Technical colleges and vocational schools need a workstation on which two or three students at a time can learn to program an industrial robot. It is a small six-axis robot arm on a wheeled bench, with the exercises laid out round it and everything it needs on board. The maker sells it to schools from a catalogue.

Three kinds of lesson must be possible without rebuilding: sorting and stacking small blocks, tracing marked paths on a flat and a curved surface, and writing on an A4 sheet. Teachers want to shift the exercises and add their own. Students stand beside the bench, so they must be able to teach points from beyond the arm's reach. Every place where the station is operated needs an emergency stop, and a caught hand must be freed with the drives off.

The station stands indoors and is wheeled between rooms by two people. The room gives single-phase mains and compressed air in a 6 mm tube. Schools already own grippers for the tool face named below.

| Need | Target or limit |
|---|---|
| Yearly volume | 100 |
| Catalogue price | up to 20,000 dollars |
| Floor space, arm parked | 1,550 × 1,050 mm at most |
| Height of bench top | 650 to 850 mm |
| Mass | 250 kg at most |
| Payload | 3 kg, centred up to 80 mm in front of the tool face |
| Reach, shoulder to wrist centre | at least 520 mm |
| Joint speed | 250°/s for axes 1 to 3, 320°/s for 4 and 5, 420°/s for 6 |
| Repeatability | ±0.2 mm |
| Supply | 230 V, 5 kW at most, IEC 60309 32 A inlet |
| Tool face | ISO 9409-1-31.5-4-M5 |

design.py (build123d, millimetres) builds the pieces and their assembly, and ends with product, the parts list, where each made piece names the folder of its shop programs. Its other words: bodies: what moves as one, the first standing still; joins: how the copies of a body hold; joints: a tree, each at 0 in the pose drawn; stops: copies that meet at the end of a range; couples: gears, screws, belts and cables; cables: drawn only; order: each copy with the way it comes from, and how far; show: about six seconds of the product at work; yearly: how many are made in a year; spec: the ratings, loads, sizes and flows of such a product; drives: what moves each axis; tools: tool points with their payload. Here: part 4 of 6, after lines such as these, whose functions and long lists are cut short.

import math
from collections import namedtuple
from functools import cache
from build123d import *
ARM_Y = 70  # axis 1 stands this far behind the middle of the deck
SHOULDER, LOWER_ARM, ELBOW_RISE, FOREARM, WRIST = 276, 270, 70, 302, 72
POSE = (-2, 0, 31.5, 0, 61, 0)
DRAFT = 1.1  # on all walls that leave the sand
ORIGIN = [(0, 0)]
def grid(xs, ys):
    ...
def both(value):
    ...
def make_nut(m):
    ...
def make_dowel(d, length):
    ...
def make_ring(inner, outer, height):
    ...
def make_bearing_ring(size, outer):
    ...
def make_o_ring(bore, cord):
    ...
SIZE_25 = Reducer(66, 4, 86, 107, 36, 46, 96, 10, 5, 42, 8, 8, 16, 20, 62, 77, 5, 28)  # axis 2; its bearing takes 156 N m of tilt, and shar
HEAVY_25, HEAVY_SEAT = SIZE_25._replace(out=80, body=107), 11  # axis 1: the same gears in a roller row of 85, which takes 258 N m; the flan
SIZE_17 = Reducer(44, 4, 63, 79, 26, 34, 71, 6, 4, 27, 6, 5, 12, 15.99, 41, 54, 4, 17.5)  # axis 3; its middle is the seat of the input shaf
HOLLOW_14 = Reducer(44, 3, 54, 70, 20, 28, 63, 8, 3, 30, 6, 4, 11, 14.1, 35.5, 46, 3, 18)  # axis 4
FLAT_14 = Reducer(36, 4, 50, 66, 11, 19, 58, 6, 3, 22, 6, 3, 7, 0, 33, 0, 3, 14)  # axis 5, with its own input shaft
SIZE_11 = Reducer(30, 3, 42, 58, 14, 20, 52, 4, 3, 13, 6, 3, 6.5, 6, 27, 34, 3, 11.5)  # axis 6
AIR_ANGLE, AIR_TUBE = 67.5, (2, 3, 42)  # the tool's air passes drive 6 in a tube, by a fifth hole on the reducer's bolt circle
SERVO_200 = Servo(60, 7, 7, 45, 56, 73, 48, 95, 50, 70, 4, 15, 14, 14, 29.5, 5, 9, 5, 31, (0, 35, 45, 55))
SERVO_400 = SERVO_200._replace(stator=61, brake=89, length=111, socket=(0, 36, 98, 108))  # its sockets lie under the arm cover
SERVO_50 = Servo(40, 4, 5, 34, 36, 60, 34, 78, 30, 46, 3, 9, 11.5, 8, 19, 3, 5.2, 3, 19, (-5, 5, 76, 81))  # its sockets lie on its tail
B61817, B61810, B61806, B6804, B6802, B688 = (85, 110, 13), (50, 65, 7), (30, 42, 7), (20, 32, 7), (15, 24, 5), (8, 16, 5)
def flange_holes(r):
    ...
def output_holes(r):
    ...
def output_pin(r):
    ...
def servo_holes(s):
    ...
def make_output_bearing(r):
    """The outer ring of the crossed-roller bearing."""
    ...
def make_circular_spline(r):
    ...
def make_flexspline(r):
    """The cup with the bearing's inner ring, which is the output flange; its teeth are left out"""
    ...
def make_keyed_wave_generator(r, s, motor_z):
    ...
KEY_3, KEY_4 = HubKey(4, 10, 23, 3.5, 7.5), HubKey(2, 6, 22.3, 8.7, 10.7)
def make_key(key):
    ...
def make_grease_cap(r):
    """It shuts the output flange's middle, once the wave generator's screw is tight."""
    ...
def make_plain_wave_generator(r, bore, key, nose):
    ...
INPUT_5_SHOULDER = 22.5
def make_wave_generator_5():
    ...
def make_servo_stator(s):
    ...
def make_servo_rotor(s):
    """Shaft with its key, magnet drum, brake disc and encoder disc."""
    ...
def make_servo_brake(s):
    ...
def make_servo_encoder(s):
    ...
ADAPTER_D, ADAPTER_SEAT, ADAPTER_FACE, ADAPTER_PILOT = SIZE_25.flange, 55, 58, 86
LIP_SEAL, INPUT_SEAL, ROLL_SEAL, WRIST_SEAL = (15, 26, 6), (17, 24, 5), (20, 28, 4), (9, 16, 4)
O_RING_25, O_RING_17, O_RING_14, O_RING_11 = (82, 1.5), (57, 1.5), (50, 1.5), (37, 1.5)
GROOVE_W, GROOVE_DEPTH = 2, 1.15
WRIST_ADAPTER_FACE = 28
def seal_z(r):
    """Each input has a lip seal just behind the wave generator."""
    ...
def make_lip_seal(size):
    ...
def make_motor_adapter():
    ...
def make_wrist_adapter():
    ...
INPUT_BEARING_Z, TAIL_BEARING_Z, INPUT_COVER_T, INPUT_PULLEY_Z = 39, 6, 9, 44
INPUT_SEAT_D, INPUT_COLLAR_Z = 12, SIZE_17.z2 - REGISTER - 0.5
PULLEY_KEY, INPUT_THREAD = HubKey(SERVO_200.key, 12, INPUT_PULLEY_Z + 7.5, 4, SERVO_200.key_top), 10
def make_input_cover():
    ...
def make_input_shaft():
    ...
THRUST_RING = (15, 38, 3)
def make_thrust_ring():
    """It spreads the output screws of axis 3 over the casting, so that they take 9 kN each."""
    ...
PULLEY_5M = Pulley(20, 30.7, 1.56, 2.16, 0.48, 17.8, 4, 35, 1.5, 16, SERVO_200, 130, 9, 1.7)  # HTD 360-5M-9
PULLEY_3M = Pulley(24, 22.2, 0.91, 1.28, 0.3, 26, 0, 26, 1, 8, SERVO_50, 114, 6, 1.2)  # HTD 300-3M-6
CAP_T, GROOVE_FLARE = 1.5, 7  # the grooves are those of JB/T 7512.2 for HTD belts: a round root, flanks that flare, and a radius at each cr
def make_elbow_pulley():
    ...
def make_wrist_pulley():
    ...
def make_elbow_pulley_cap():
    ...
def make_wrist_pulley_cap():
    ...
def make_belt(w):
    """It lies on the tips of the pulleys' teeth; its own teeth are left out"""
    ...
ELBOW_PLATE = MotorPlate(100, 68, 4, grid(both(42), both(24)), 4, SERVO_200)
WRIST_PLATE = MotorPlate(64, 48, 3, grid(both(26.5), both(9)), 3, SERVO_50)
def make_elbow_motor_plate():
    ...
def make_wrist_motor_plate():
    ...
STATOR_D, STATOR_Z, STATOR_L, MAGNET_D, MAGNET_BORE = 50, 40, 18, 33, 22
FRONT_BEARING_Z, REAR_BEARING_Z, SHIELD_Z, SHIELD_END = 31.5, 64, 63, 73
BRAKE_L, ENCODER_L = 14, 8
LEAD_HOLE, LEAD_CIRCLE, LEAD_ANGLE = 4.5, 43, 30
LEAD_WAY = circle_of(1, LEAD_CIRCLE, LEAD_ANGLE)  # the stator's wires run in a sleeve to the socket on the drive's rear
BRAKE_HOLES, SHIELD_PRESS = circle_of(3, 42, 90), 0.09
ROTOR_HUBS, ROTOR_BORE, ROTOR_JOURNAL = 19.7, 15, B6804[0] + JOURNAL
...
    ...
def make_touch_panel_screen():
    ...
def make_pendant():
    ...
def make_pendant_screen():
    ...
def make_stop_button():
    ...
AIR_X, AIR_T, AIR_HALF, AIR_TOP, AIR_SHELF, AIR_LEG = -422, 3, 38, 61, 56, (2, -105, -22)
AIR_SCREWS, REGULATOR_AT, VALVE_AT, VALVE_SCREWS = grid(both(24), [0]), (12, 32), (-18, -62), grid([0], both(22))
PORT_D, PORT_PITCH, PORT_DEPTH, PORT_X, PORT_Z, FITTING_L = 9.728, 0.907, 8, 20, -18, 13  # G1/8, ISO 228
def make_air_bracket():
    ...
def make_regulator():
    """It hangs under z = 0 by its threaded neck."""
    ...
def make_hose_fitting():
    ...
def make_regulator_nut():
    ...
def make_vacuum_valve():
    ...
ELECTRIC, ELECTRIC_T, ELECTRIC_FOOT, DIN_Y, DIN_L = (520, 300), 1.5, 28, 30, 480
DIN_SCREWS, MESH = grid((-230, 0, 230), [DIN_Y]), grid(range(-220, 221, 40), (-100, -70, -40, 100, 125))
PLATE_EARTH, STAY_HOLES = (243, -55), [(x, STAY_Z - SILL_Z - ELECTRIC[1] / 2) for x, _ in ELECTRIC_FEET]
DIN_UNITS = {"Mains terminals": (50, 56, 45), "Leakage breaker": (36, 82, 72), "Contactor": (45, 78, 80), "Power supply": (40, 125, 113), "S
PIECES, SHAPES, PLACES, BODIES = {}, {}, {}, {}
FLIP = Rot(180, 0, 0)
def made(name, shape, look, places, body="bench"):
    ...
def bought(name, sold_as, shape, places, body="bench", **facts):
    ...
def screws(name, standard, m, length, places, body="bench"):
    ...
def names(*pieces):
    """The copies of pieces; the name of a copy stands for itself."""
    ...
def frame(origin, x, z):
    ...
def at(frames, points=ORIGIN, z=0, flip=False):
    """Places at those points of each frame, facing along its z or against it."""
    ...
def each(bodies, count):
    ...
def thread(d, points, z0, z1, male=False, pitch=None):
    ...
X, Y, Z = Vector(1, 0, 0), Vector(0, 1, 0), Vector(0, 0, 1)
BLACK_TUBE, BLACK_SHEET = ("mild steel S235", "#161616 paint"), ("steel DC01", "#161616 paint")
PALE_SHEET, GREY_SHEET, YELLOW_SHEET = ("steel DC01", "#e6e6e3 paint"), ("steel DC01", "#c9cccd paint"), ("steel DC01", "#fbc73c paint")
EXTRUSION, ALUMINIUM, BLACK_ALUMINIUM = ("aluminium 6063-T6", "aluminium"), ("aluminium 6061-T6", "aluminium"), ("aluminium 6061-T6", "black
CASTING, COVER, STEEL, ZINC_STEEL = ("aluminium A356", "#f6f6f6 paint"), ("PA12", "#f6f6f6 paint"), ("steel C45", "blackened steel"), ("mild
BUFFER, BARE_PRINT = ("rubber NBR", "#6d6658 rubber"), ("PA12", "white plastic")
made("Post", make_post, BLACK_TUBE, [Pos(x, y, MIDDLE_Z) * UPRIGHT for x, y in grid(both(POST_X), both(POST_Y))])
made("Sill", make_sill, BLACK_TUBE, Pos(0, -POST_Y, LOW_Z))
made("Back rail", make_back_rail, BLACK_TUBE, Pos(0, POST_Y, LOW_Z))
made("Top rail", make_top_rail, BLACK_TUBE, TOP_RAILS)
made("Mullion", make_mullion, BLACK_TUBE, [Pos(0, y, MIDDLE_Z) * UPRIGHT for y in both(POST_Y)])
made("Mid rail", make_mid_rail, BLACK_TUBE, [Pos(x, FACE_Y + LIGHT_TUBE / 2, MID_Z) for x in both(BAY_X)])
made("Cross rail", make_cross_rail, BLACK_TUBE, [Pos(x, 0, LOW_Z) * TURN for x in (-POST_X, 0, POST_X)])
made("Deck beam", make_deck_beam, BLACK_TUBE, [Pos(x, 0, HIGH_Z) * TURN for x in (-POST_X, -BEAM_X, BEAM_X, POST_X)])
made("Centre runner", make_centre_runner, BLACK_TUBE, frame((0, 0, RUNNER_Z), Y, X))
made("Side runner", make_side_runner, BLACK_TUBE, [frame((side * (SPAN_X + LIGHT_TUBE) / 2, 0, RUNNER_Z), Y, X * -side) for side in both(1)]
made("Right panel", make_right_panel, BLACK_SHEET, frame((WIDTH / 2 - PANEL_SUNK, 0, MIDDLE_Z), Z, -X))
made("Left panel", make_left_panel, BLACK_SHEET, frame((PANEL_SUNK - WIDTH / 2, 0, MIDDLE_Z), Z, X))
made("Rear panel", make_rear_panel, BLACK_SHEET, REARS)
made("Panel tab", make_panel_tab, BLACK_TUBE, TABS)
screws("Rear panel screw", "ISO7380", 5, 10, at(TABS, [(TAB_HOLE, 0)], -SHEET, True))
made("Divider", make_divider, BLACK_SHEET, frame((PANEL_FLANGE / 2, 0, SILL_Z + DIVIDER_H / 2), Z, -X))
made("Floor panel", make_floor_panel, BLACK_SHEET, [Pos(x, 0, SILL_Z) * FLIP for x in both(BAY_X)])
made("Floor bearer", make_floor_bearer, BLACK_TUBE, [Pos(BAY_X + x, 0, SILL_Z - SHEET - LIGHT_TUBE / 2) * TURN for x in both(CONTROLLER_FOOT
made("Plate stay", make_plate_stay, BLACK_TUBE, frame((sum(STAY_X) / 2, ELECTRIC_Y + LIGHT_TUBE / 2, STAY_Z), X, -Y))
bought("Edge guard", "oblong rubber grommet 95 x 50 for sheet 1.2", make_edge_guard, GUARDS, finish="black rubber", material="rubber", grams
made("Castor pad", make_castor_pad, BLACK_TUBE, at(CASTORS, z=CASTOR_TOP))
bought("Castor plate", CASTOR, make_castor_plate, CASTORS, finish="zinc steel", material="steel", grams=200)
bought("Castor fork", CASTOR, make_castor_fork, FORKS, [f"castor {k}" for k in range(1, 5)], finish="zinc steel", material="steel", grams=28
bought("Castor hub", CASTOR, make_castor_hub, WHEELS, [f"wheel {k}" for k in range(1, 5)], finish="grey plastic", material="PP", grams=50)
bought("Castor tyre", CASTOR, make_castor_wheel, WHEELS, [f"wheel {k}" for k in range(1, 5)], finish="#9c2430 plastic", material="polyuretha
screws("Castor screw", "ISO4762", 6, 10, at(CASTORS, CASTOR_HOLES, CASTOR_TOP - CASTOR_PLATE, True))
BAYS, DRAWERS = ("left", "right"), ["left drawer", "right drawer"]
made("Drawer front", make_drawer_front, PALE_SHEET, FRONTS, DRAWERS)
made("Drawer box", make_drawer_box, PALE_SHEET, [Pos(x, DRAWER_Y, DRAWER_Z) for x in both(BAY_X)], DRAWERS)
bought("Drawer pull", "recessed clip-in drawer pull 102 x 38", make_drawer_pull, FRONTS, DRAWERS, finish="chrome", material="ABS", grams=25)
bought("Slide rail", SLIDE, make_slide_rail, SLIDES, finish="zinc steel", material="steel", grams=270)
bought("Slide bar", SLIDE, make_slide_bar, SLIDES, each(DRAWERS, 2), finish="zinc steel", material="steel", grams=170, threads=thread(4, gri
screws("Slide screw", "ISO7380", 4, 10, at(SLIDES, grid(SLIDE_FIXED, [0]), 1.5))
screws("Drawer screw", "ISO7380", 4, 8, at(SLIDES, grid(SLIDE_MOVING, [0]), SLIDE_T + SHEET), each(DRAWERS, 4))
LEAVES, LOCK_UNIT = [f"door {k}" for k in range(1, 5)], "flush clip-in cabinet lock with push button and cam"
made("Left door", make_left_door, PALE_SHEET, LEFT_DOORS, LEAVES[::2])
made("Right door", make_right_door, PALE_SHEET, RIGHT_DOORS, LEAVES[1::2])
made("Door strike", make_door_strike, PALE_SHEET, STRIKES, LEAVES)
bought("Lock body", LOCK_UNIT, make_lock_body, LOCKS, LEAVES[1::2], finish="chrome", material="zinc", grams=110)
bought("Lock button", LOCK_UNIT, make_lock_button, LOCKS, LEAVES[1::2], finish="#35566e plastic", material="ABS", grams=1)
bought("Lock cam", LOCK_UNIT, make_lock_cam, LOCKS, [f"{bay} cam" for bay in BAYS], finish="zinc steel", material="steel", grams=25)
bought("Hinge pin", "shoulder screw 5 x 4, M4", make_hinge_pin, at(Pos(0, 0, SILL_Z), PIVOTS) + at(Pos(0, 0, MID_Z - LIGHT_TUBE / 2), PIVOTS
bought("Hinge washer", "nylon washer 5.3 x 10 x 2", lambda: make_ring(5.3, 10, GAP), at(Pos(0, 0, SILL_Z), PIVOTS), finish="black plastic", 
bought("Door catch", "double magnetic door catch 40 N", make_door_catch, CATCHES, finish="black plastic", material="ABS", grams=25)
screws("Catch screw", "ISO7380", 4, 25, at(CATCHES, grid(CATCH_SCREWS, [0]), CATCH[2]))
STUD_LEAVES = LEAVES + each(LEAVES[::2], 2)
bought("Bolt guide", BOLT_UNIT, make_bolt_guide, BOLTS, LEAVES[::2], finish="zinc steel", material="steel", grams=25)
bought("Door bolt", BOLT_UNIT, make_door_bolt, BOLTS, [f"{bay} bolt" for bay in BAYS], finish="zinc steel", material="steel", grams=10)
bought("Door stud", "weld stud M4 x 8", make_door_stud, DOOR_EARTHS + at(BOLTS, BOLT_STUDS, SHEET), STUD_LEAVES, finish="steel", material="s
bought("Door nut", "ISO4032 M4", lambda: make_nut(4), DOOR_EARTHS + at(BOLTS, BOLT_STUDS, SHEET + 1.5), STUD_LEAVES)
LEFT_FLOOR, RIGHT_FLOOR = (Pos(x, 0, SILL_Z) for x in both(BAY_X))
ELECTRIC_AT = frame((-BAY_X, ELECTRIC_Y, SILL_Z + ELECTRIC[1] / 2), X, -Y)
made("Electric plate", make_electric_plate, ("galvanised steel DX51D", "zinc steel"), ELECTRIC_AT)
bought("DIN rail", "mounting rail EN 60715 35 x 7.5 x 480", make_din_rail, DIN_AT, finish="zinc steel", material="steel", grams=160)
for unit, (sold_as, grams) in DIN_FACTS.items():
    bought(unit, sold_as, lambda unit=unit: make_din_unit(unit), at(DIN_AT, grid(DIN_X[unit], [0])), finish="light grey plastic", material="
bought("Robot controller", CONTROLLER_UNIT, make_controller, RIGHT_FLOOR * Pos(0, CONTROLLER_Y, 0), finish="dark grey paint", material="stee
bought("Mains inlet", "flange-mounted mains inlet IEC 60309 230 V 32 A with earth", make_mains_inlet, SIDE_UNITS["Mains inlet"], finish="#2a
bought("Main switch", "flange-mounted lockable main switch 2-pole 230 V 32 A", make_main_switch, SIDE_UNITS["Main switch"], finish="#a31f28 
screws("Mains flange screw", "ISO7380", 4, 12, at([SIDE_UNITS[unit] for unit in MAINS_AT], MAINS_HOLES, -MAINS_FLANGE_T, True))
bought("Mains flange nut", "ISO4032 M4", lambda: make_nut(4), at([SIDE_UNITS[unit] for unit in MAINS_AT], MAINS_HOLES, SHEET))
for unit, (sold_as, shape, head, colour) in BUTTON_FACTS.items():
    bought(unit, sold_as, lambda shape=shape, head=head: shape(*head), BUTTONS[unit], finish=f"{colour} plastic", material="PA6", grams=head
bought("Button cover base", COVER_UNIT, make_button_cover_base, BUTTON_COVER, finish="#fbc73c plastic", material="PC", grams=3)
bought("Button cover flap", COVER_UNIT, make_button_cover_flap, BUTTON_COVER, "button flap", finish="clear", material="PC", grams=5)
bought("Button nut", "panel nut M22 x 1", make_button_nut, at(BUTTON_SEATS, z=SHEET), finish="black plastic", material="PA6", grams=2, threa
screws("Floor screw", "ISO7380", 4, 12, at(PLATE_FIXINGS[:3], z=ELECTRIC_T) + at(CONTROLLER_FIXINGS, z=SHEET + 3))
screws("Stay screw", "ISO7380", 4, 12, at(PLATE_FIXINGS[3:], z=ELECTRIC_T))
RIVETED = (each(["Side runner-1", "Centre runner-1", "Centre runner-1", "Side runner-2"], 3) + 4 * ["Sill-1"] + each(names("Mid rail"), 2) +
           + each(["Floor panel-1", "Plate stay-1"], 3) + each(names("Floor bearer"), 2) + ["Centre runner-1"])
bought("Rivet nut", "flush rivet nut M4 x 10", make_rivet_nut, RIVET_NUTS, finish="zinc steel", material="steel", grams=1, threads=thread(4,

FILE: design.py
EARTH_STUDS = [ELECTRIC_AT * Pos(*PLATE_EARTH, ELECTRIC_T), *at([LEFT_FLOOR, RIGHT_FLOOR], [FRAME_EARTH])]  # the coat is masked under every earth nut
screws("Earth stud", "ISO7380", 5, 16, [stud * Pos(0, 0, -t) * FLIP for stud, t in zip(EARTH_STUDS, (ELECTRIC_T, SHEET, SHEET))])
bought("Earth nut", "ISO4032 M5", lambda: make_nut(5), EARTH_STUDS)
screws("DIN rail screw", "TAPPING", 4.2, 9.5, at(ELECTRIC_AT, DIN_SCREWS, ELECTRIC_T + 1))

# ---- deck
DECK, UNDER_DECK = Pos(0, 0, DECK_Z), Pos(0, 0, FRAME_Z1)
BEAM_SCREWS, RAIL_SCREWS = grid(both(POST_X), PLANK_Y[1:-1]) + grid(both(BEAM_X), PLANK_Y[5:9]), grid([x for x, _ in TOP_RAIL_HOLES], both(PLANK_Y[-1]))
PLANK_SCREWS = BEAM_SCREWS + RAIL_SCREWS
made("Deck plank", make_deck_plank, EXTRUSION, at(UNDER_DECK, [(0, y) for y in PLANK_Y if y not in (*CABLE_Y, DECK_STOP_AT[1])]))
made("Cable plank", make_cable_plank, EXTRUSION, at(UNDER_DECK, grid([0], CABLE_Y)))
made("Button plank", make_button_plank, EXTRUSION, at(UNDER_DECK, [(0, DECK_STOP_AT[1])]))
PLANK_KINDS = ["Deck plank", "Cable plank", "Button plank"]
bought("End cap", "profile end cap 75 x 20", make_end_cap, [place * Rot(0, 0, turn) * Pos(WIDTH / 2, 0, 0) for kind in PLANK_KINDS for place in PLACES[kind] for turn in (0, 180)], finish="black plastic", material="PA6", grams=6)
bought("Grommet", "rubber cable grommet 46", lambda: make_grommet(CABLE_HOLE, PLANK_T), at(DECK, grid([0], CABLE_Y)), finish="black rubber", material="rubber", grams=10)
screws("Plank screw", "ISO4762", 6, 10, at(UNDER_DECK, BEAM_SCREWS, -BEAM_WALL, True))
screws("Edge plank screw", "ISO4762", 6, 8, at(UNDER_DECK, RAIL_SCREWS, -TUBE_WALL, True))
made("Front strip", make_front_strip, YELLOW_SHEET, DECK)
made("Strip end", make_strip_end, YELLOW_SHEET, [DECK * frame((x, 0, 0), Y, X) for x in (-WIDTH / 2, WIDTH / 2 - SHEET)])
screws("Strip screw", "ISO4762", 6, 8, at(DECK, [where for where in STRIP_SCREWS if where != CLIP_AT], SHEET))
CLIP = DECK * Pos(*CLIP_AT, SHEET)
bought("Pendant cable clip", "cable clip 7 for an M6 screw", make_cable_clip, CLIP, finish="zinc steel", material="steel", grams=4)
screws("Clip screw", "ISO4762", 6, 10, at(CLIP, z=CLIP_T))

# ---- stands and modules
WRITING, TRACK, PALLETS = (DECK * Pos(*where, 0) for where in (WRITING_AT, TRACK_AT, PALLET_AT))
GATES = [stand * Rot(0, 0, turn) * Pos(0, (PROFILE - length) / 2, 0) for stand, length, turns in ((WRITING, TABLE_L, (0, 180)), (TRACK, TABLE_L, (0, 180)), (PALLETS, PALLET_L, (90, 270))) for turn in turns]
LEGS = [gate * Rot(0, 0, turn) * Pos(LEG_X, 0, 0) for gate in GATES for turn in (0, 180)]
RAIL_FACES = [gate * frame((x, PROFILE / 2, z), X, Y) for gate in GATES for x, z in ANGLE_EARS]
ANGLE_BOLTS = at(GATES, ANGLE_FEET)
made("Stand leg", make_stand_leg, EXTRUSION, LEGS)
made("Stand rail", make_stand_rail, EXTRUSION, [gate * Pos(0, 0, z) for gate in GATES for z in RAIL_Z])
made("Stand angle", make_stand_angle, EXTRUSION, GATES)
screws("Leg screw", "ISO4762", 6, 35, [leg * frame((PROFILE_CORE / 2, 0, z), Y, X) for leg in LEGS for z in RAIL_Z])
screws("Angle screw", "ISO4762", 6, 10, at(RAIL_FACES, z=ANGLE_T))
screws("Stand screw", "ISO4762", 6, 10, at(ANGLE_BOLTS, z=ANGLE_T))
WRITING_TOP, TRACK_TOP, PALLET_TOP = (stand * Pos(0, 0, LEG_L) for stand in (WRITING, TRACK, PALLETS))
made("Writing top", make_writing_top, BLACK_TUBE, WRITING_TOP)
made("Track top", make_track_top, BLACK_ALUMINIUM, TRACK_TOP)
made("Pallet top", make_pallet_top, BLACK_ALUMINIUM, PALLET_TOP)
screws("Top screw", "ISO10642", 6, 20, at([WRITING_TOP, TRACK_TOP], TABLE_SCREWS, TOP_T) + at(PALLET_TOP, PALLET_TOP_SCREWS, TOP_T))
bought("Paper", "sheet of drawing paper", lambda: make_block(*PAPER, 0), WRITING_TOP * Pos(0, 0, TOP_T), finish="white paper", material="paper", grams=7, prop=True)
bought("Paper magnet", "office magnet 30", make_paper_magnet, at(WRITING_TOP, PAPER_MAGNETS, TOP_T + PAPER[2]), finish="#f29a5c plastic", material="ferrite magnet", grams=14)
TRACK_SHEET = TRACK_TOP * Pos(0, 0, TOP_T + CHEEK_H)
made("Track cheek", make_track_cheek, ALUMINIUM, [TRACK_SHEET * frame((x - CHEEK_T / 2, 0, 0), Y, X) for x in both(CHEEK_X)])
made("Track sheet", make_track_sheet, ("aluminium 5052-H32", "aluminium"), TRACK_SHEET)
screws("Track screw", "ISO10642", 4, 35, at(TRACK_SHEET, TRACK_SCREWS, TRACK_T))
STORE_PLATE, PALLET_PLATE = at(PALLET_TOP, [(STORE_X, 0), (PALLET_X, 0)], TOP_T)
made("Stacking plate", make_stacking_plate, ALUMINIUM, STORE_PLATE)
made("Pallet plate", make_pallet_plate, ALUMINIUM, PALLET_PLATE)
made("Pallet block", make_pallet_block, ("acetal (POM)", "#d9d8d6 plastic"), at(PALLET_PLATE, BLOCK_PLACES, PALLET[2] - POCKET_DEPTH))
screws("Pallet screw", "ISO10642", 4, 16, at(STORE_PLATE, STORE_SCREWS, STORE[2]) + at(PALLET_PLATE, PALLET_SCREWS, PALLET[2]))

YOKE = DECK * Pos(*PANEL_AT, 0)
CASE_AT = YOKE * Pos(0, 0, PANEL_PIVOT_Z) * Rot(-CASE_TILT, 0, 0) * frame((0, -CASE[2] / 2, 0), -X, Y)
PANEL_PIVOTS = [YOKE * frame((side * CASE[0] / 2, 0, PANEL_PIVOT_Z), Y, X * side) for side in both(1)]
TOUCH_PANEL, PENDANT_UNIT, PENDANT_PLACE = "7 inch touch panel 24 V with spring clips", "teach pendant 24 V with enabling switch and emergency stop button", DECK * Pos(*PENDANT_AT, 0)
made("Panel yoke", make_panel_yoke, GREY_SHEET, YOKE)
made("Panel case", make_panel_case, GREY_SHEET, CASE_AT)
screws("Yoke screw", "ISO4762", 6, 10, at(YOKE, YOKE_FEET, YOKE_T))
screws("Panel pivot screw", "ISO7380", 5, 10, at(PANEL_PIVOTS, z=YOKE_T))
bought("Panel pivot nut", "ISO4032 M5", lambda: make_nut(5), at(PANEL_PIVOTS, z=-SHEET, flip=True))
bought("Touch panel", TOUCH_PANEL, make_touch_panel, CASE_AT, finish="#3c3f42 plastic", material="ABS", grams=650)
bought("Touch panel front", TOUCH_PANEL, make_touch_panel_front, CASE_AT, finish="#e4e6e8 plastic", material="PET", grams=10)
bought("Touch panel screen", TOUCH_PANEL, make_touch_panel_screen, CASE_AT, finish="#6b7080 plastic", material="glass", grams=40)
bought("Pendant", PENDANT_UNIT, make_pendant, PENDANT_PLACE, finish="black plastic", material="ABS", grams=900)
bought("Pendant screen", PENDANT_UNIT, make_pendant_screen, PENDANT_PLACE, finish="#34302e plastic", material="glass", grams=60)
bought("Emergency stop button", PENDANT_UNIT, make_stop_button, PENDANT_PLACE, finish="#a31f28 plastic", material="PA6", grams=30)

AIR = frame((AIR_X, TRACK_AT[1] + TABLE_L / 2, DECK_Z + RAIL_Z[1]), -X, Y)
REGULATOR, VALVE = AIR * frame((REGULATOR_AT[0], AIR_TOP - AIR_T, REGULATOR_AT[1]), X, Y), AIR * Pos(*VALVE_AT, AIR_T)
made("Air bracket", make_air_bracket, GREY_SHEET, AIR)
screws("Air bracket screw", "ISO4762", 6, 10, at(AIR, AIR_SCREWS, AIR_T))
PORTS = [{"male": False, "d": PORT_D, "pitch": PORT_PITCH, "from": [side * PORT_X, 0, PORT_Z], "to": [side * (PORT_X - PORT_DEPTH), 0, PORT_Z]} for side in both(1)]
bought("Filter regulator", "air filter regulator G1/8, 10 bar", make_regulator, REGULATOR, finish="black plastic", material="PA6", grams=180, threads=PORTS + thread(30, ORIGIN, 0, 10, True, 1.5))
bought("Hose fitting", "push-in air fitting G1/8, 6 mm", make_hose_fitting, [REGULATOR * frame((side * PORT_X, 0, PORT_Z), Y, X * side) for side in both(1)], finish="nickel", material="brass", grams=8, threads=thread(PORT_D, ORIGIN, 0, -6, True, PORT_PITCH))
bought("Regulator nut", "panel nut M30 x 1.5", make_regulator_nut, REGULATOR * Pos(0, 0, AIR_T), finish="black plastic", material="PA6", grams=3, threads=thread(30, ORIGIN, 0, 5, False, 1.5))
bought("Vacuum valve", "solenoid valve with vacuum ejector 24 V 2 W", make_vacuum_valve, VALVE, finish="light grey plastic", material="PA6", grams=90)
screws("Valve screw", "ISO4762", 3, 25, at(VALVE, VALVE_SCREWS, 22))

ADAPTER_PLATE = DECK * Pos(0, PLATE_Y, 0)
made("Adapter plate", make_adapter_plate, ZINC_STEEL, ADAPTER_PLATE)
screws("Adapter plate screw", "ISO4762", 6, 12, at(ADAPTER_PLATE, PLATE_SCREWS, PLATE_SEAT))
T_NUT = {"shape": make_t_nut, "sold_as": "T-slot nut M6, slot 8, with spring ball", "finish": "zinc steel", "material": "steel", "grams": 6, "threads": thread(6, ORIGIN, -0.5, -7.3)}
DECK_BOLTS = at(DECK, STRIP_SCREWS) + at(YOKE, YOKE_FEET) + at(ADAPTER_PLATE, PLATE_SCREWS) + [Pos(bolt.position) for bolt in ANGLE_BOLTS]
bought("Plank nut", places=at(UNDER_DECK, PLANK_SCREWS, flip=True), **T_NUT)
bought("Deck nut", places=DECK_BOLTS, **T_NUT)
bought("Rail nut", places=RAIL_FACES + at(AIR, AIR_SCREWS), **T_NUT)

# ---- the arm's frames: x forward, y to the arm's left, z up
BASE = Pos(0, ARM_Y, DECK_Z + PLATE_T) * Rot(0, 0, -90)
SWING = BASE * Rot(0, 0, POSE[0])
LOWER = SWING * Pos(0, 0, SHOULDER) * Rot(0, POSE[1], 0)
ELBOW = LOWER * Pos(0, 0, LOWER_ARM) * Rot(0, POSE[2], 0)
FORE = ELBOW * Pos(0, 0, ELBOW_RISE) * Rot(POSE[3], 0, 0)
HAND = FORE * Pos(FOREARM, 0, 0) * Rot(0, POSE[4], 0)
SIDEWAYS = Rot(90, 0, 0)
MAIN, SUPPORT = LOWER * frame((0, 0, 0), Z, -Y), LOWER * frame((0, 0, 0), Z, Y)
ELBOW_SIDE, FORE_SIDE, HAND_SIDE = ELBOW * SIDEWAYS, FORE * SIDEWAYS, HAND * SIDEWAYS
NOSE = HAND * frame((0, 0, 0), Y, X)
FLANGE = NOSE * Rot(0, 0, POSE[5])
TOOL = FLANGE * Pos(0, 0, WRIST)

# the frame of each reducer's housing, and of its output
DRIVE_1, OUT_1 = SWING * Pos(0, 0, OUTPUT_1) * Rot(0, 0, 180), BASE * Location(HUB_1)
DRIVE_2, OUT_2 = SWING * frame((0, -OUTPUT_2, SHOULDER), -X, Y), MAIN * Location(HUB_2)
DRIVE_3, OUT_3 = MAIN * Pos(*ON_AXIS_3, OUTPUT_3), ELBOW_SIDE * Location(HUB_3)
DRIVE_4, OUT_4 = ELBOW * frame((OUTPUT_4, 0, ELBOW_RISE), -Y, -X), FORE_SIDE * Location(HUB_4)
DRIVE_5, OUT_5 = FORE_SIDE * Pos(*ON_AXIS_5, OUTPUT_5), HAND_SIDE * Location(HUB_5)
DRIVE_6, OUT_6 = HAND * frame((OUTPUT_6, 0, 0), Y, -X), FLANGE * Location(HUB_6)
BIG_DRIVES = [DRIVE_1, DRIVE_2]
SERVO_1, SERVO_2 = at(BIG_DRIVES, z=ADAPTER_FACE)
SERVO_3 = MAIN * frame((MOTOR_3, 0, MOTOR_3_Z), -X, -Z)
SERVO_5 = FORE_SIDE * frame((MOTOR_5, 0, FORK_SEAT), -X, -Z)
SERVO_6 = DRIVE_6 * Pos(0, 0, WRIST_ADAPTER_FACE)


def dowel(name, d, length, places, body="bench"):
    bought(name, f"ISO2338 {d}x{length}", lambda: make_dowel(d, length), places, body)


def reducer(label, r, sold_as, grams, housings, outputs, homes, driven, rotors, generator, **threads):
    unit = {"finish": "steel", "material": "alloy steel"}
    bought(f"{label} output bearing", sold_as, lambda: make_output_bearing(r), housings, homes, grams=grams[0], **unit)
    bought(f"{label} circular spline", sold_as, lambda: make_circular_spline(r), housings, homes, grams=grams[1], **unit)
    bought(f"{label} flexspline", sold_as, lambda: make_flexspline(r), outputs, driven, grams=grams[2], threads=thread(r.out_m, output_holes(r), 0, r.hub - 0.5), **unit)
    dowel(f"{label} dowel", r.pin, 2 * r.pin, at(outputs, output_pin(r), -r.pin), driven)
    bought(f"{label} wave generator", sold_as, generator, housings, rotors, grams=grams[3], **unit, **threads)


def servo(label, s, sold_as, grams, places, homes, rotors):
    bought(f"{label} stator", sold_as, lambda: make_servo_stator(s), places, homes, finish="black paint", material="aluminium", grams=0.48 * grams)
    bought(f"{label} rotor", sold_as, lambda: make_servo_rotor(s), places, rotors, finish="steel", material="steel", grams=0.2 * grams, threads=thread(s.end_m, ORIGIN, -s.shaft_l, 3 * s.end_m - s.shaft_l))
    bought(f"{label} brake", sold_as, lambda: make_servo_brake(s), places, homes, finish="steel", material="steel", grams=0.26 * grams)
    bought(f"{label} encoder", sold_as, lambda: make_servo_encoder(s), places, homes, finish="black plastic", material="PA6", grams=0.06 * grams)


def bearing(label, number, size, places, outer_body, inner_body, grams=None):
    listed = grams is None
    sold_as = f"BEARING {number}" if listed else f"sealed ball bearing {number} {size[0]} x {size[1]} x {size[2]}"
    facts = {} if listed else {"finish": "steel", "material": "bearing steel", "grams": grams / 2}
    bought(f"{label} outer ring", sold_as, lambda: make_bearing_ring(size, True), places, outer_body, **facts)
    bought(f"{label} inner ring", sold_as, lambda: make_bearing_ring(size, False), places, inner_body, **facts)


def parallel_key(name, key, place, body):
    bought(name, f"parallel key DIN 6885 A {key.width} x {key.width} x {key.length}", lambda: make_key(key), place, body, finish="steel", material="steel C45", grams=round(key.width ** 2 * key.length / 130, 1))


def grease_cap(name, r, places, body):
    bought(name, f"sealing cap {round(r.centre)} x 3 NBR", lambda: make_grease_cap(r), places, body, finish="black rubber", material="rubber NBR", grams=0.4)


def lip_seal(name, size, r, drives, body):
    bought(name, "shaft seal {} x {} x {} NBR".format(*size), lambda: make_lip_seal(size), at(drives, z=seal_z(r)), body, finish="black rubber", material="rubber NBR", grams=round(size[1] * size[2] / 40))


def o_ring(name, size, places, body):
    bought(name, f"ORING {size[0]}x{size[1]}", lambda: make_o_ring(*size), places, body)


# ---- base
PLUGS = BASE * frame((BOX_END, 0, PLUG_Z), -Y, -X)

BOARD_PLACE = PLUGS * Pos(*BOARD_AT, -STANDOFF) * FLIP
CELL_PLACE = BASE * Pos(-128, 0, FOOT_T + WALL)
made("Foot", make_foot, BLACK_ALUMINIUM, BASE)
made("Base", make_base, CASTING, BASE)
made("Base lid", make_base_lid, COVER, BASE)
bought("Lid cap", f"push-in blanking plug {LID_CAP}", lambda: make_blanking_plug(LID_CAP, WALL), BASE * Pos(*LID_CAP_AT, BOX_TOP + LID_T), finish="black plastic", material="TPE", grams=1)
made("Swing pad", make_swing_pad, BUFFER, [BASE * Rot(0, 0, side * (180 - STOP_1_ANGLE)) * frame((RIB_END - SWING_PAD[0] / 2, side * (RIB_T / 2 + SWING_PAD[2]), (RIB_Z + COLUMN_TOP) / 2), X, Y * -side) for side in both(1)])
made("Harness trough", make_harness_trough, BARE_PRINT, BASE)
screws("Trough screw", "ISO7380", 3, 8, at(BASE, TROUGH_SCREW, TROUGH_FLOOR))
made("Connector plate", make_connector_plate, ALUMINIUM, PLUGS)
made("Feedback board", make_feedback_board, ("FR4", "green"), BOARD_PLACE)
dowel("Foot pin", 6, 32, at(BASE, FOOT_PINS, -7))
screws("Foot screw", "ISO4762", 8, 20, at(BASE, FOOT_SCREWS, FOOT_SEAT, True))
screws("Foot bolt", "ISO4762", 10, 25, at(BASE, FOOT_BOLTS, BOLT_SEAT))
screws("Base lid screw", "TAPPING", 2.9, 13, [BASE * frame((LID_SCREW[0], side * BOX_HALF, LID_SCREW[1]), X, Y * side) for side in both(1)])
screws("Connector plate screw", "ISO4762", 4, 10, at(PLUGS, PLUG_PLATE_HOLES, PLUG_PLATE_T))
SOCKET_UNITS = {"Power socket": "circular power connector M36, 37 poles 250 V 7 A, keyed", "Feedback socket": "circular signal connector M20, 19 poles, keyed", "Air inlet": "push-in bulkhead air fitting M10, 6 to 4 mm"}
for unit, (where, d, pitch) in SOCKETS.items():
    bought(unit, SOCKET_UNITS[unit], lambda d=d, unit=unit: make_socket(d, HOSE_BORE * (unit == "Air inlet")), PLUGS * Pos(*where, PLUG_PLATE_T), finish="nickel", material="brass", grams=d * d // 6, threads=thread(d, ORIGIN, 0, -PLUG_PLATE_T - 5, True, pitch))
BASE_EARTHS = [*at(PLUGS, [PLUG_EARTH], flip=True), *at(BASE, [BASE_EARTH], EARTH_LAND_Z)]  # plate and casting each have a bare land, a toothed washer and a lead of their own
bought("Earth washer", "toothed lock washer DIN 6798 A 4.3", lambda: make_ring(*EARTH_WASHER), BASE_EARTHS, finish="zinc steel", material="spring steel", grams=0.2)
screws("Base earth screw", "ISO7380", 4, 6, at(BASE_EARTHS[0], z=EARTH_WASHER[2]))
screws("Casting earth screw", "ISO7380", 4, 10, at(BASE_EARTHS[1], z=EARTH_WASHER[2]))
bought("Board standoff", "hexagon standoff M3 x 10, male and female", make_standoff, at(PLUGS, STANDOFF_HOLES, flip=True), finish="brass", material="brass", grams=2, threads=thread(3, ORIGIN, 0, -3.5, True) + thread(3, ORIGIN, STANDOFF, STANDOFF - 7))
screws("Board screw", "ISO7380", 3, 6, at(BOARD_PLACE, BOARD_HOLES, BOARD_T))
bought("Encoder battery", "lithium thionyl chloride battery 3.6 V 2.4 Ah in a self-adhesive holder, not rechargeable", lambda: make_block(18, 56, 17), CELL_PLACE, finish="black plastic", material="ABS", grams=25)

# ---- swing with the drives of axes 1 and 2
made("Swing", make_swing, CASTING, SWING, "swing")
made("Motor adapter", make_motor_adapter, ALUMINIUM, BIG_DRIVES, "swing")
reducer("Heavy reducer 25", HEAVY_25, "strain wave reducer size 25, ratio 120, with large crossed roller bearing for 258 N m of tilt", (850, 470, 600, 200), DRIVE_1, OUT_1, "swing", "bench", "rotor 1",
        lambda: make_keyed_wave_generator(HEAVY_25, SERVO_200, ADAPTER_FACE))
reducer("Reducer 25", SIZE_25, "strain wave reducer size 25, ratio 120, with crossed roller bearing", (460, 470, 370, 200), DRIVE_2, OUT_2, "swing", "lower arm", "rotor 2", lambda: make_keyed_wave_generator(SIZE_25, SERVO_200, ADAPTER_FACE))
servo("Servo 200 W", SERVO_200, "AC servo motor 230 V 200 W 0.64 N m 6000 rpm with 24 V brake 1.3 N m and 17-bit absolute encoder", 1250, [SERVO_1, SERVO_3], ["swing", "lower arm"], ["rotor 1", "rotor 3"])
servo("Servo 400 W", SERVO_400, "AC servo motor 230 V 400 W 1.27 N m 6000 rpm with 24 V brake 1.3 N m and 17-bit absolute encoder", 1700, SERVO_2, "swing", "rotor 2")
lip_seal("Lip seal", LIP_SEAL, SIZE_25, BIG_DRIVES, "swing")
grease_cap("Grease cap", SIZE_25, [OUT_1, OUT_2], ["bench", "lower arm"])
o_ring("Adapter O-ring", O_RING_25, at(BIG_DRIVES, z=SIZE_25.z2 + GROOVE_DEPTH / 2), "swing")
screws("Servo screw", "ISO4762", 4, 12, at([SERVO_1, SERVO_2], servo_holes(SERVO_200), SERVO_200.flange), "swing")
screws("Heavy reducer 25 screw", "ISO4762", 5, 55, at(DRIVE_1, flange_holes(HEAVY_25), HEAVY_SEAT, True), "swing")
screws("Reducer 25 screw", "ISO4762", 5, 30, at(DRIVE_2, flange_holes(SIZE_25), SIZE_25.z1, True), "swing")
screws("Wave generator screw", "ISO4762", 5, 12, at(BIG_DRIVES, z=ADAPTER_FACE - SERVO_200.shaft_l - 3, flip=True), ["rotor 1", "rotor 2"])
screws("Axis 1 output screw", "ISO4762", 8, 20, at(OUT_1, output_holes(SIZE_25), BASE_FLOOR - OUTPUT_1, True))
screws("Axis 2 output screw", "ISO4762", 8, 20, at(OUT_2, output_holes(SIZE_25), OUTPUT_2 - SIDE_OUT, True), "lower arm")
SHOULDER_IDLE = SWING * frame((0, BARREL_HALF - SHOULDER_RING.t, SHOULDER), X, Y)
ELBOW_IDLE = ELBOW_SIDE * Pos(0, 0, ELBOW_RING.t - BARREL_HALF) * FLIP
made("Shoulder ring", make_shoulder_ring, STEEL, SHOULDER_IDLE, "swing")
SHOULDER_GUIDE = SWING * frame((0, 0, SHOULDER), Z, Y)
made("Shoulder guide", make_shoulder_guide, BARE_PRINT, SHOULDER_GUIDE, "swing")
bought("Shoulder harness tie", "cable tie 4.8", make_shoulder_tie, SHOULDER_GUIDE, "swing", finish="white plastic", material="PA6", grams=1)
screws("Shoulder ring screw", "ISO10642", 3, 10, at(SHOULDER_IDLE, idle_holes(SHOULDER_RING), SHOULDER_RING.t), "swing")

# ---- lower arm with the drive of axis 3
made("Lower arm", make_lower_arm, CASTING, MAIN, "lower arm")
made("Arm support", make_arm_support, CASTING, SUPPORT, "lower arm")
made("Arm cover", make_arm_cover, COVER, [side * Rot(0, 0, -COVER_SKEW) for side in (MAIN, SUPPORT)], "lower arm")
screws("Arm cover screw", "ISO4762", 3, 12, at([MAIN, SUPPORT], ARM_COVER_SCREWS, COVER_FLOOR), "lower arm")
bought("Support grommet", f"rubber cable grommet {SUPPORT_WINDOW_D}", lambda: make_grommet(SUPPORT_WINDOW_D, WEB - SIDE_IN), at(SUPPORT, [SUPPORT_WINDOW], WEB), "lower arm", finish="black rubber", material="rubber", grams=2)
screws("Support screw", "ISO4762", 5, 16, at(SUPPORT, flipped(BRIDGE_SCREWS), SUPPORT_BOSS), "lower arm")
dowel("Support pin", 5, 16, at(SUPPORT, flipped(BRIDGE_PINS), SIDE_IN - 11), "lower arm")
bearing("Shoulder bearing", 61817, B61817, SUPPORT * Pos(0, 0, SIDE_IN), "lower arm", "swing", 270)
bearing("Elbow bearing", 61810, B61810, SUPPORT * Pos(*ON_AXIS_3, SIDE_IN), "lower arm", "elbow", 52)
reducer("Reducer 17", SIZE_17, "strain wave reducer size 17, ratio 100, with crossed roller bearing", (250, 190, 155, 85), DRIVE_3, OUT_3, "lower arm", "elbow", "input 3", lambda: make_plain_wave_generator(SIZE_17, INPUT_SEAT_D, KEY_3, SIZE_17.hub + 3))
made("Input cover", make_input_cover, ALUMINIUM, DRIVE_3, "lower arm")
made("Input shaft", make_input_shaft, STEEL, DRIVE_3, "input 3")
parallel_key("Input key", PULLEY_KEY, DRIVE_3, "input 3")
parallel_key("Axis 3 generator key", KEY_3, DRIVE_3, "input 3")
grease_cap("Elbow grease cap", SIZE_17, OUT_3, "elbow")
bearing("Input bearing", 6802, B6802, DRIVE_3 * Pos(0, 0, INPUT_BEARING_Z), "lower arm", "input 3")
bearing("Tail bearing", 688, B688, OUT_3 * Pos(0, 0, TAIL_BEARING_Z), "elbow", "input 3")
lip_seal("Input seal", INPUT_SEAL, SIZE_17, DRIVE_3, "lower arm")
o_ring("Input O-ring", O_RING_17, at(DRIVE_3, z=SIZE_17.z2 + GROOVE_DEPTH / 2), "lower arm")
screws("Reducer 17 screw", "ISO4762", 4, 25, at(DRIVE_3, flange_holes(SIZE_17), SIZE_17.z2 + INPUT_COVER_T), "lower arm")
made("Thrust ring", make_thrust_ring, ZINC_STEEL, at(OUT_3, z=ELBOW_FLOOR - OUTPUT_3, flip=True), "elbow")
screws("Axis 3 output screw", "ISO4762", 5, 20, at(OUT_3, output_holes(SIZE_17), ELBOW_FLOOR - OUTPUT_3 - THRUST_RING[2], True), "elbow")
PLATE_3, PULLEYS_3 = MAIN * Pos(MOTOR_3, 0, MOTOR_3_Z), [SERVO_3 * Pos(0, 0, -SERVO_200.collar_l) * FLIP, DRIVE_3 * Pos(0, 0, INPUT_PULLEY_Z)]
made("Elbow motor plate", make_elbow_motor_plate, ZINC_STEEL, PLATE_3, "lower arm")
screws("Elbow motor screw", "ISO4762", 4, 12, at(SERVO_3, servo_holes(SERVO_200), SERVO_200.flange), "lower arm")
screws("Elbow plate screw", "ISO4762", 4, 12, at(PLATE_3, ELBOW_PLATE.slots, ELBOW_PLATE.t), "lower arm")
made("Elbow pulley", make_elbow_pulley, ALUMINIUM, PULLEYS_3, ["rotor 3", "input 3"])
made("Elbow pulley cap", make_elbow_pulley_cap, ZINC_STEEL, at(PULLEYS_3, z=PULLEY_5M.length), ["rotor 3", "input 3"])
screws("Elbow pulley screw", "ISO7380", 5, 10, at(PULLEYS_3, z=PULLEY_5M.length + CAP_T), ["rotor 3", "input 3"])
bought("Elbow belt", "toothed belt HTD 360-5M-9, 5 mm pitch", lambda: make_belt(PULLEY_5M), MAIN * Pos(MOTOR_3, 0, MOTOR_3_Z + SERVO_200.collar_l), "lower arm", finish="black rubber", material="rubber CR", grams=13)


def on_bridge(a, b, share):
    """A frame on the drafted face of the bridge between two of its corners."""
    along = (Vector(b[:2]) - Vector(a[:2])).normalized()
    out, lean = Vector(along.Y, -along.X), math.radians(DRAFT)
    return MAIN * frame(Vector(a[:2]) + (Vector(b[:2]) - Vector(a[:2])) * share - out * (SIDE_IN * math.tan(lean)), along, out * math.cos(lean) - Z * math.sin(lean))


made("Stop pad", make_stop_pad, BUFFER, on_bridge(BRIDGE[3], BRIDGE[4], 0.22), "lower arm")
made("Elbow pad", make_elbow_pad, BUFFER, on_bridge(BRIDGE[3], BRIDGE[4], 0.59), "lower arm")
made("Shoulder pad", make_shoulder_pad, BUFFER, [on_bridge(BRIDGE[0], BRIDGE[1], 0.6), on_bridge(BRIDGE[6], BRIDGE[0], 0.4)], "lower arm")

# ---- elbow with the drive of axis 4
ROLL_MOTOR, ROLL_BRAKE, ROLL_ENCODER = "frameless servo motor 50 x 18, 230 V 100 W 0.32 N m", "hollow spring-applied brake 24 V 0.4 N m", "hollow 17-bit multi-turn absolute ring encoder"
made("Elbow housing", make_elbow_housing, CASTING, ELBOW_SIDE, "elbow")
made("Elbow cover", make_elbow_cover, COVER, ELBOW_SIDE, "elbow")
screws("Elbow cover screw", "ISO10642", 3, 8, [place for side in both(1) for place in at(ELBOW_SIDE, ELBOW_COVER_SCREWS, side * (ELBOW_HALF + SKIRT_T), side < 0)], "elbow")
screws("Elbow earth screw", "ISO7380", 4, 10, at(ELBOW_SIDE, [ELBOW_EARTH], -ELBOW_HALF, True), "elbow")
bought("Elbow earth nut", "ISO4032 M4", lambda: make_nut(4), at(ELBOW_SIDE, [ELBOW_EARTH], WALL - ELBOW_HALF), "elbow")
made("Elbow ring", make_elbow_ring, STEEL, ELBOW_IDLE, "elbow")
screws("Elbow ring screw", "ISO10642", 3, 10, at(ELBOW_IDLE, idle_holes(ELBOW_RING), ELBOW_RING.t), "elbow")
reducer("Hollow reducer 14", HOLLOW_14, "hollow strain wave reducer size 14, ratio 50, with crossed roller bearing", (90, 155, 155, 50), DRIVE_4, OUT_4, "elbow", "forearm", "rotor 4", lambda: make_plain_wave_generator(HOLLOW_14, ROTOR_HUBS, KEY_4, GENERATOR_Z))
made("Roll cartridge", make_roll_cartridge, ALUMINIUM, DRIVE_4, "elbow")
made("End shield", make_end_shield, ALUMINIUM, DRIVE_4, "elbow")
made("Rotor shaft", make_rotor_shaft, STEEL, DRIVE_4, "rotor 4")
parallel_key("Axis 4 generator key", KEY_4, DRIVE_4, "rotor 4")
made("Seal ring", make_seal_ring, ("steel C45", "steel"), DRIVE_4, "rotor 4")
bought("Rotor seal", "V-ring shaft seal 14 NBR", make_v_ring, at(OUT_4, z=HOLLOW_14.hub), "forearm", finish="black rubber", material="rubber NBR", grams=0.5)
lip_seal("Roll seal", ROLL_SEAL, HOLLOW_14, DRIVE_4, "elbow")
o_ring("Roll O-ring", O_RING_14, at(DRIVE_4, z=HOLLOW_14.z2 + GROOVE_DEPTH / 2), "elbow")
made("Tube guide", make_tube_guide, ALUMINIUM, DRIVE_4, "elbow")
bought("Tube bush", "dry plain bearing bush 14 x 16 x 6", lambda: make_ring(*TUBE_BUSH), at(DRIVE_4, z=GUIDE_Z), "elbow", finish="#d8cfa0 plastic", material="acetal (POM)", grams=0.5)
made("Cable tube", make_cable_tube, ("stainless steel 304", "stainless steel"), OUT_4, "forearm")
bought("Roll motor stator", ROLL_MOTOR, lambda: make_ring(MAGNET_D + 1, STATOR_D - 0.04, STATOR_L), at(DRIVE_4, z=STATOR_Z), "elbow", finish="copper", material="steel", grams=120)
bought("Roll motor rotor", ROLL_MOTOR, lambda: make_ring(MAGNET_BORE, MAGNET_D, STATOR_L - 2), at(DRIVE_4, z=STATOR_Z + 1), "rotor 4", finish="steel", material="steel", grams=55)
bearing("Rotor bearing", 6804, B6804, [DRIVE_4 * Pos(0, 0, z) for z in (FRONT_BEARING_Z, REAR_BEARING_Z)], "elbow", "rotor 4")
BRAKE_4, ENCODER_4 = DRIVE_4 * Pos(0, 0, SHIELD_END), DRIVE_4 * Pos(0, 0, SHIELD_END + BRAKE_L)
bought("Roll brake", ROLL_BRAKE, lambda: make_ring_unit(BRAKE_L, 36), BRAKE_4, "elbow", finish="steel", material="steel", grams=130)
bought("Roll brake disc", ROLL_BRAKE, lambda: make_ring_disc(36), BRAKE_4, "rotor 4", finish="steel", material="steel", grams=15)
bought("Roll encoder", ROLL_ENCODER, lambda: make_ring_unit(ENCODER_L, 32, ENCODER_SOCKET_H), ENCODER_4, "elbow", finish="black plastic", material="aluminium", grams=25)
bought("Roll encoder disc", ROLL_ENCODER, lambda: make_ring_disc(32), ENCODER_4, "rotor 4", finish="steel", material="steel", grams=10)
ROLL_PLUG = DRIVE_4 * Pos(0, 0, GUIDE_Z + GUIDE_T) * Rot(0, 0, LEAD_ANGLE)
bought("Roll lead sleeve", "PTFE sleeving 3.4 x 4.4", lambda: make_ring(*LEAD_SLEEVE), at(DRIVE_4, LEAD_WAY, STATOR_Z + STATOR_L), "elbow", finish="white plastic", material="PTFE", grams=0.5)
bought("Roll motor socket", "keyed connector socket with mounting ear, 6 poles 250 V 5 A", make_roll_socket, ROLL_PLUG, "elbow", finish="black plastic", material="PA6 V0", grams=2)
bought("Roll motor plug", "keyed latching connector plug, 6 poles 250 V 5 A", make_roll_plug, ROLL_PLUG, "elbow", finish="black plastic", material="PA6 V0", grams=2)
screws("Roll socket screw", "ISO7380", 3, 8, at(ROLL_PLUG, ROLL_EAR, ROLL_EAR_T), "elbow")
bought("Harness bush", "nylon cable bushing 13 x 11", make_harness_bush, at(OUT_4, z=CABLE_TUBE[2]) + at(OUT_4, z=OUTPUT_4 - FOREARM_WALL, flip=True), "forearm", finish="black plastic", material="PA6", grams=0.4)
screws("Roll brake screw", "ISO4762", 3, 35, at(DRIVE_4, BRAKE_HOLES, GUIDE_Z + GUIDE_T), "elbow")
screws("Hollow reducer screw", "ISO4762", 3, 20, at(DRIVE_4, flange_holes(HOLLOW_14), HOLLOW_14.z1, True), "elbow")
screws("Axis 4 output screw", "ISO4762", 4, 16, at(OUT_4, output_holes(HOLLOW_14), OUTPUT_4 - FOREARM_WALL, True), "forearm")

# ---- forearm with the drive of axis 5
FORE_SIDES, WRIST_IDLE = [FORE_SIDE, FORE_SIDE * FLIP], FORE_SIDE * Pos(*ON_AXIS_5, -FORK_SEAT - WRIST_RING.t)
PLATE_5, PULLEYS_5 = FORE_SIDE * Pos(MOTOR_5, 0, FORK_SEAT), [SERVO_5 * Pos(0, 0, -SERVO_50.collar_l) * FLIP, DRIVE_5 * Pos(0, 0, INPUT_5_SHOULDER)]
INPUT_5_TIP, OUTLET = INPUT_5_SHOULDER + SERVO_50.shaft_l - SERVO_50.collar_l, FORE * Pos(AIR_OUTLET[1], 0, OUTLET_SEAT)
made("Forearm", make_forearm, CASTING, FORE_SIDE, "forearm")
made("Forearm cover", make_forearm_cover, COVER, FORE_SIDES, "forearm")
screws("Forearm cover screw", "ISO4762", 3, 12, at(FORE_SIDES, FOREARM_COVER_SCREWS, FOREARM_COVER_FLOOR), "forearm")
bought("Access plug", f"push-in blanking plug {ACCESS_D}", lambda: make_blanking_plug(ACCESS_D, WALL), FORE * frame((FORK_ROOT, 0, 0), Y, X), "forearm", finish="#f6f6f6 plastic", material="TPE", grams=3)
bought("Air outlet", "self-sealing push-in bulkhead air fitting M12 x 1, 4 mm at both ends", make_air_outlet, OUTLET, "forearm", finish="blackened steel", material="brass", grams=18, threads=thread(OUTLET_D, ORIGIN, 0, -OUTLET_L, True, 1))
bought("Air tee", "push-in air tee fitting 4 mm with plug-in stem", make_air_tee, OUTLET, "forearm", finish="light grey plastic", material="PBT", grams=3)
reducer("Flat reducer 14", FLAT_14, "flat strain wave reducer size 14, ratio 100, with input shaft and crossed roller bearing", (50, 180, 65, 55), DRIVE_5, OUT_5, "forearm", "wrist", "input 5", make_wave_generator_5, threads=thread(3, ORIGIN, INPUT_5_TIP, INPUT_5_TIP - 9))
servo("Servo 50 W", SERVO_50, "AC servo motor 230 V 50 W 0.16 N m 6000 rpm with 24 V brake 0.3 N m and 17-bit absolute encoder", 480, [SERVO_5, SERVO_6], ["forearm", "wrist"], ["rotor 5", "rotor 6"])
screws("Flat reducer screw", "ISO4762", 3, 14, at(DRIVE_5, flange_holes(FLAT_14), FLAT_14.z2), "forearm")
screws("Axis 5 output screw", "ISO4762", 3, 10, at(OUT_5, output_holes(FLAT_14), WRIST_FLOOR - OUTPUT_5, True), "wrist")
made("Wrist motor plate", make_wrist_motor_plate, ZINC_STEEL, PLATE_5, "forearm")
screws("Wrist motor screw", "ISO4762", 3, 8, at(SERVO_5, servo_holes(SERVO_50), SERVO_50.flange), "forearm")
screws("Wrist plate screw", "ISO4762", 3, 8, at(PLATE_5, WRIST_PLATE.slots, WRIST_PLATE.t), "forearm")
made("Wrist pulley", make_wrist_pulley, ALUMINIUM, PULLEYS_5, ["rotor 5", "input 5"])
made("Wrist pulley cap", make_wrist_pulley_cap, ZINC_STEEL, at(PULLEYS_5, z=PULLEY_3M.length), ["rotor 5", "input 5"])
screws("Wrist pulley screw", "ISO7380", 3, 8, at(PULLEYS_5, z=PULLEY_3M.length + CAP_T), ["rotor 5", "input 5"])
bought("Wrist belt", "toothed belt HTD 300-3M-6, 3 mm pitch", lambda: make_belt(PULLEY_3M), PLATE_5 * Pos(0, 0, SERVO_50.collar_l), "forearm", finish="black rubber", material="rubber CR", grams=5)
made("Wrist ring", make_wrist_ring, STEEL, WRIST_IDLE, "forearm")
screws("Wrist ring screw", "ISO4762", 3, 8, at(WRIST_IDLE, idle_holes(WRIST_RING), flip=True), "forearm")

# ---- the harness is held on each link, and twists between the ties
TIES = {"Base": (BASE, BASE_TIE, "bench", 12), "Loop": (SWING, LOOP_TIE, "swing", 10), "Swing": (SWING, SWING_TIE, "swing", 8), "Arm": (SUPPORT, ARM_TIE, "lower arm", 8), "Elbow": (ELBOW_SIDE, ELBOW_TIE, "elbow", 10),
        "Forearm": (FORE_SIDE, FOREARM_TIE, "forearm", 14), "Wrist": (FORE_SIDE, WRIST_TIE, "forearm", 8), "Hand": (HAND_SIDE, HAND_TIE, "wrist", 8), "Trunk": (Location(), TRUNK_TIE, "bench", 12)}
for link, (place, tie, body, length) in TIES.items():
    mount, insert = place * Location(tie.plane), {"threads": thread(tie.m, tie_hole(tie), 0, TIE_FOOT)} if tie.outside else {}
    bought(f"{link} harness tie", "cable tie 4.8 on a screw mount" + " with brass insert" * tie.outside, lambda tie=tie: make_harness_tie(tie), mount, body, finish="white plastic", material="PA6", grams=2, **insert)
    screws(f"{link} tie screw", "ISO10642" if tie.outside else "ISO7380", tie.m, length, at(mount, tie_hole(tie), -tie.wall if tie.outside else TIE_FOOT, tie.outside), body)

# ---- wrist with the drive of axis 6, flange and tool
STEM = TOOL * Pos(0, TOOL_REACH, TOOL_DROP)
SUCTION = "sprung suction stem M8 with silicone cup 15"
made("Wrist body", make_wrist_body, CASTING, HAND_SIDE, "wrist")
made("Wrist cover", make_wrist_cover, COVER, HAND_SIDE, "wrist")
screws("Wrist cover screw", "ISO10642", 3, 8, [place for side in both(1) for place in at(HAND_SIDE, WRIST_COVER_SCREWS, side * (WRIST_SPIGOT[1] + 3), side < 0)], "wrist")
bearing("Wrist bearing", 61806, B61806, HAND_SIDE * Pos(0, 0, -WRIST_HALF), "wrist", "forearm", 26)
reducer("Reducer 11", SIZE_11, "strain wave reducer size 11, ratio 50, with crossed roller bearing", (45, 70, 40, 20), DRIVE_6, OUT_6, "wrist", "flange", "rotor 6", lambda: make_keyed_wave_generator(SIZE_11, SERVO_50, WRIST_ADAPTER_FACE))
made("Wrist adapter", make_wrist_adapter, ALUMINIUM, DRIVE_6, "wrist")
grease_cap("Wrist grease cap", SIZE_11, OUT_6, "flange")
o_ring("Wrist O-ring", O_RING_11, at(DRIVE_6, z=SIZE_11.z2 + GROOVE_DEPTH / 2), "wrist")
lip_seal("Wrist seal", WRIST_SEAL, SIZE_11, DRIVE_6, "wrist")
screws("Axis 6 motor screw", "ISO4762", 3, 12, at(SERVO_6, servo_holes(SERVO_50)[::2], SERVO_50.flange), "wrist")
screws("Axis 6 generator screw", "ISO4762", 3, 8, at(DRIVE_6, z=WRIST_ADAPTER_FACE - SERVO_50.shaft_l - 2, flip=True), "rotor 6")
made("Nose cap", make_nose_cap, BLACK_ALUMINIUM, NOSE, "wrist")
made("Air tube", make_air_tube, ("stainless steel 304", "stainless steel"), at(NOSE, CAP_AIR, TUBE_SEAT_Z - AIR_TUBE[2]), "wrist")
o_ring("Union O-ring", UNION_RING, [NOSE * Pos(0, 0, z) for z in UNION_SEALS], "wrist")

dowel("Cap way plug", *AIR_PLUG, NOSE * Location(CAP_WAY) * Pos(0, 0, AIR_SLANT_L - AIR_PLUG[1] - 0.8), "wrist")
screws("Nose screw", "ISO4762", 3, 30, at(NOSE, flange_holes(SIZE_11), CAP_SEAT), "wrist")
made("Tool flange", make_tool_flange, STEEL, FLANGE, "flange")
screws("Flange screw", "ISO4762", 3, 10, at(FLANGE, output_holes(SIZE_11), FLANGE_FLOOR), "flange")
made("Tool bracket", make_tool_bracket, ALUMINIUM, TOOL, "flange")
dowel("Tool pin", 5, 12, at(TOOL, [TOOL_PIN], -5.5), "flange")
screws("Tool screw", "ISO4762", 5, 10, at(TOOL, TOOL_HOLES, TOOL_SEAT), "flange")
o_ring("Tool O-ring", TOOL_RING, at(TOOL, [TOOL_AIR], TOOL_RING_DEPTH / 2), "flange")
dowel("Bracket way plug", TOOL_WAY - 0.1, AIR_PLUG[1], TOOL * frame((0, TOOL_WAY_MOUTH - AIR_PLUG[1], TOOL_WAY_Z), X, Y), "flange")
bought("Suction stem", SUCTION, make_suction_stem, STEM, "flange", finish="brass", material="brass", grams=24, threads=thread(8, ORIGIN, 0, -8, True))
bought("Suction cup", SUCTION, make_suction_cup, STEM, "flange", finish="#c9a9a4 rubber", material="silicone", grams=1)
bought("Tool air port", "sealed blanking plug M5", make_port_fitting, TOOL * frame((0, TOOL_REACH + TOOL_LEG / 2, TOOL_PORT_Z), X, Y), "flange", finish="nickel", material="brass", grams=1.4, threads=thread(5, ORIGIN, 0, -4, True))
bought("Pen", "sprung pen holder M8 with ballpoint refill", make_pen, frame((BAY_X, DRAWER_Y - 150, DRAWER_Z + SHEET + PEN_HEX / 2), Y, X), DRAWERS[1], finish="brass", material="brass", grams=30)


# ================================================================ joins, joints and order of assembly
def place_of(copy):
    name, _, number = copy.rpartition("-")
    return PLACES[name][int(number) - 1]


def point(place, *xyz):
    return [round(v, 3) for v in (place * Pos(*(xyz or (0, 0, 0)))).position]


def way(place, direction=Z):
    return [round(v, 5) + 0.0 for v in (place * Pos(direction)).position - place.position]


def joined(kind, first, second):
    """Each copy of the first with its share of the second."""
    a, b = names(first), names(second)
    return [[copy, b[k * len(b) // len(a)], kind] for k, copy in enumerate(a)]


def welded(copy, *others):
    return [[copy, other, "weld"] for other in others]


DOORS = ["Left door-1", "Right door-1", "Left door-2", "Right door-2"]
REDUCERS = ["Heavy reducer 25", "Reducer 25", "Reducer 17", "Hollow reducer 14", "Flat reducer 14", "Reducer 11"]
JOINS = [
    *welded("Sill-1", "Post-1", "Post-3", "Mullion-1", "Cross rail-2"), *welded("Back rail-1", "Post-2", "Post-4", "Mullion-2", "Cross rail-2"),  # MIG fillets
    *welded("Top rail-1", "Post-1", "Post-3", "Mullion-1", "Deck beam-2", "Deck beam-3"), *welded("Top rail-2", "Post-2", "Post-4", "Mullion-2", "Deck beam-2", "Deck beam-3"),
    *welded("Mid rail-1", "Post-1", "Mullion-1"), *welded("Mid rail-2", "Post-3", "Mullion-1"), *welded("Centre runner-1", "Mullion-1", "Mullion-2"),
    *[join for copy in ("Cross rail-1", "Deck beam-1", "Side runner-1") for join in welded(copy, "Post-1", "Post-2")],
    *[join for copy in ("Cross rail-3", "Deck beam-4", "Side runner-2") for join in welded(copy, "Post-3", "Post-4")],
    *joined("weld", "Castor pad", "Post"),
    *welded("Left panel-1", "Cross rail-1", "Deck beam-1"), *welded("Right panel-1", "Cross rail-3", "Deck beam-4"), *welded("Divider-1", "Cross rail-2", "Centre runner-1"),  # stitched
    *[[tab, host, "weld"] for tab, host in zip(names("Panel tab"), each(["Post-2", "Mullion-2", "Mullion-2", "Post-4"], 2))], *welded("Plate stay-1", "Left panel-1", "Divider-1"),
    *[join for copy in names("Floor bearer") for join in welded(copy, "Sill-1", "Back rail-1")], *welded("Floor panel-1", "Cross rail-1", "Cross rail-2"), *welded("Floor panel-2", "Cross rail-2", "Cross rail-3"),
    *joined("weld", "Drawer box", "Drawer front"), *joined("weld", "Strip end", "Front strip"), *[[strike, door, "weld"] for strike, door in zip(names("Door strike"), DOORS)],  # TIG, dressed flush
    *joined("snap", "Drawer pull", "Drawer front"), *joined("snap", "Lock body", "Right door"), *joined("snap", "Touch panel", "Panel case"),
    *joined("glue", "Touch panel front", "Touch panel"), *joined("glue", "Touch panel screen", "Touch panel"), *joined("glue", "Pendant screen", "Pendant"),
    *[join for unit in DIN_UNITS for join in joined("snap", unit, "DIN rail")],
    *[[cap, names(*PLANK_KINDS)[k // 2], "press"] for k, cap in enumerate(names("End cap"))],
    *joined("press", "Grommet", "Cable plank"), *joined("rests", "Pallet block", "Pallet plate"), *joined("rests", "Paper", "Writing top"), *joined("magnet", "Paper magnet", "Writing top"),  # the magnets hold through the paper
    *[["Pendant-1", plank, "rests"] for plank in ("Button plank-1", "Cable plank-1", "Deck plank-2")], ["Pen-1", "Drawer box-2", "rests"],
    *[[nut, host, "crimp"] for nut, host in zip(names("Rivet nut"), RIVETED)],  # upset behind the wall by the setting tool
    ["Edge guard-1", "Right panel-1", "snap"], ["Edge guard-2", "Divider-1", "snap"], *[[stud, DOORS[LEAVES.index(leaf)], "weld"] for stud, leaf in zip(names("Door stud"), STUD_LEAVES)],
    *joined("press", "Foot pin", "Base"), *joined("glue", "Encoder battery", "Base"), *joined("press", "Lip seal", "Motor adapter"), *joined("press", "Support pin", "Lower arm"),
    *[join for label in REDUCERS for join in joined("press", f"{label} dowel", f"{label} flexspline")], *joined("press", "Lid cap", "Base lid"),
    *joined("press", "Input seal", "Input cover"), *joined("press", "Roll seal", "Roll cartridge"), *joined("press", "Wrist seal", "Wrist adapter"), *joined("press", "Tube bush", "Tube guide"), *joined("press", "Tail bearing outer ring", "Reducer 17 flexspline"),
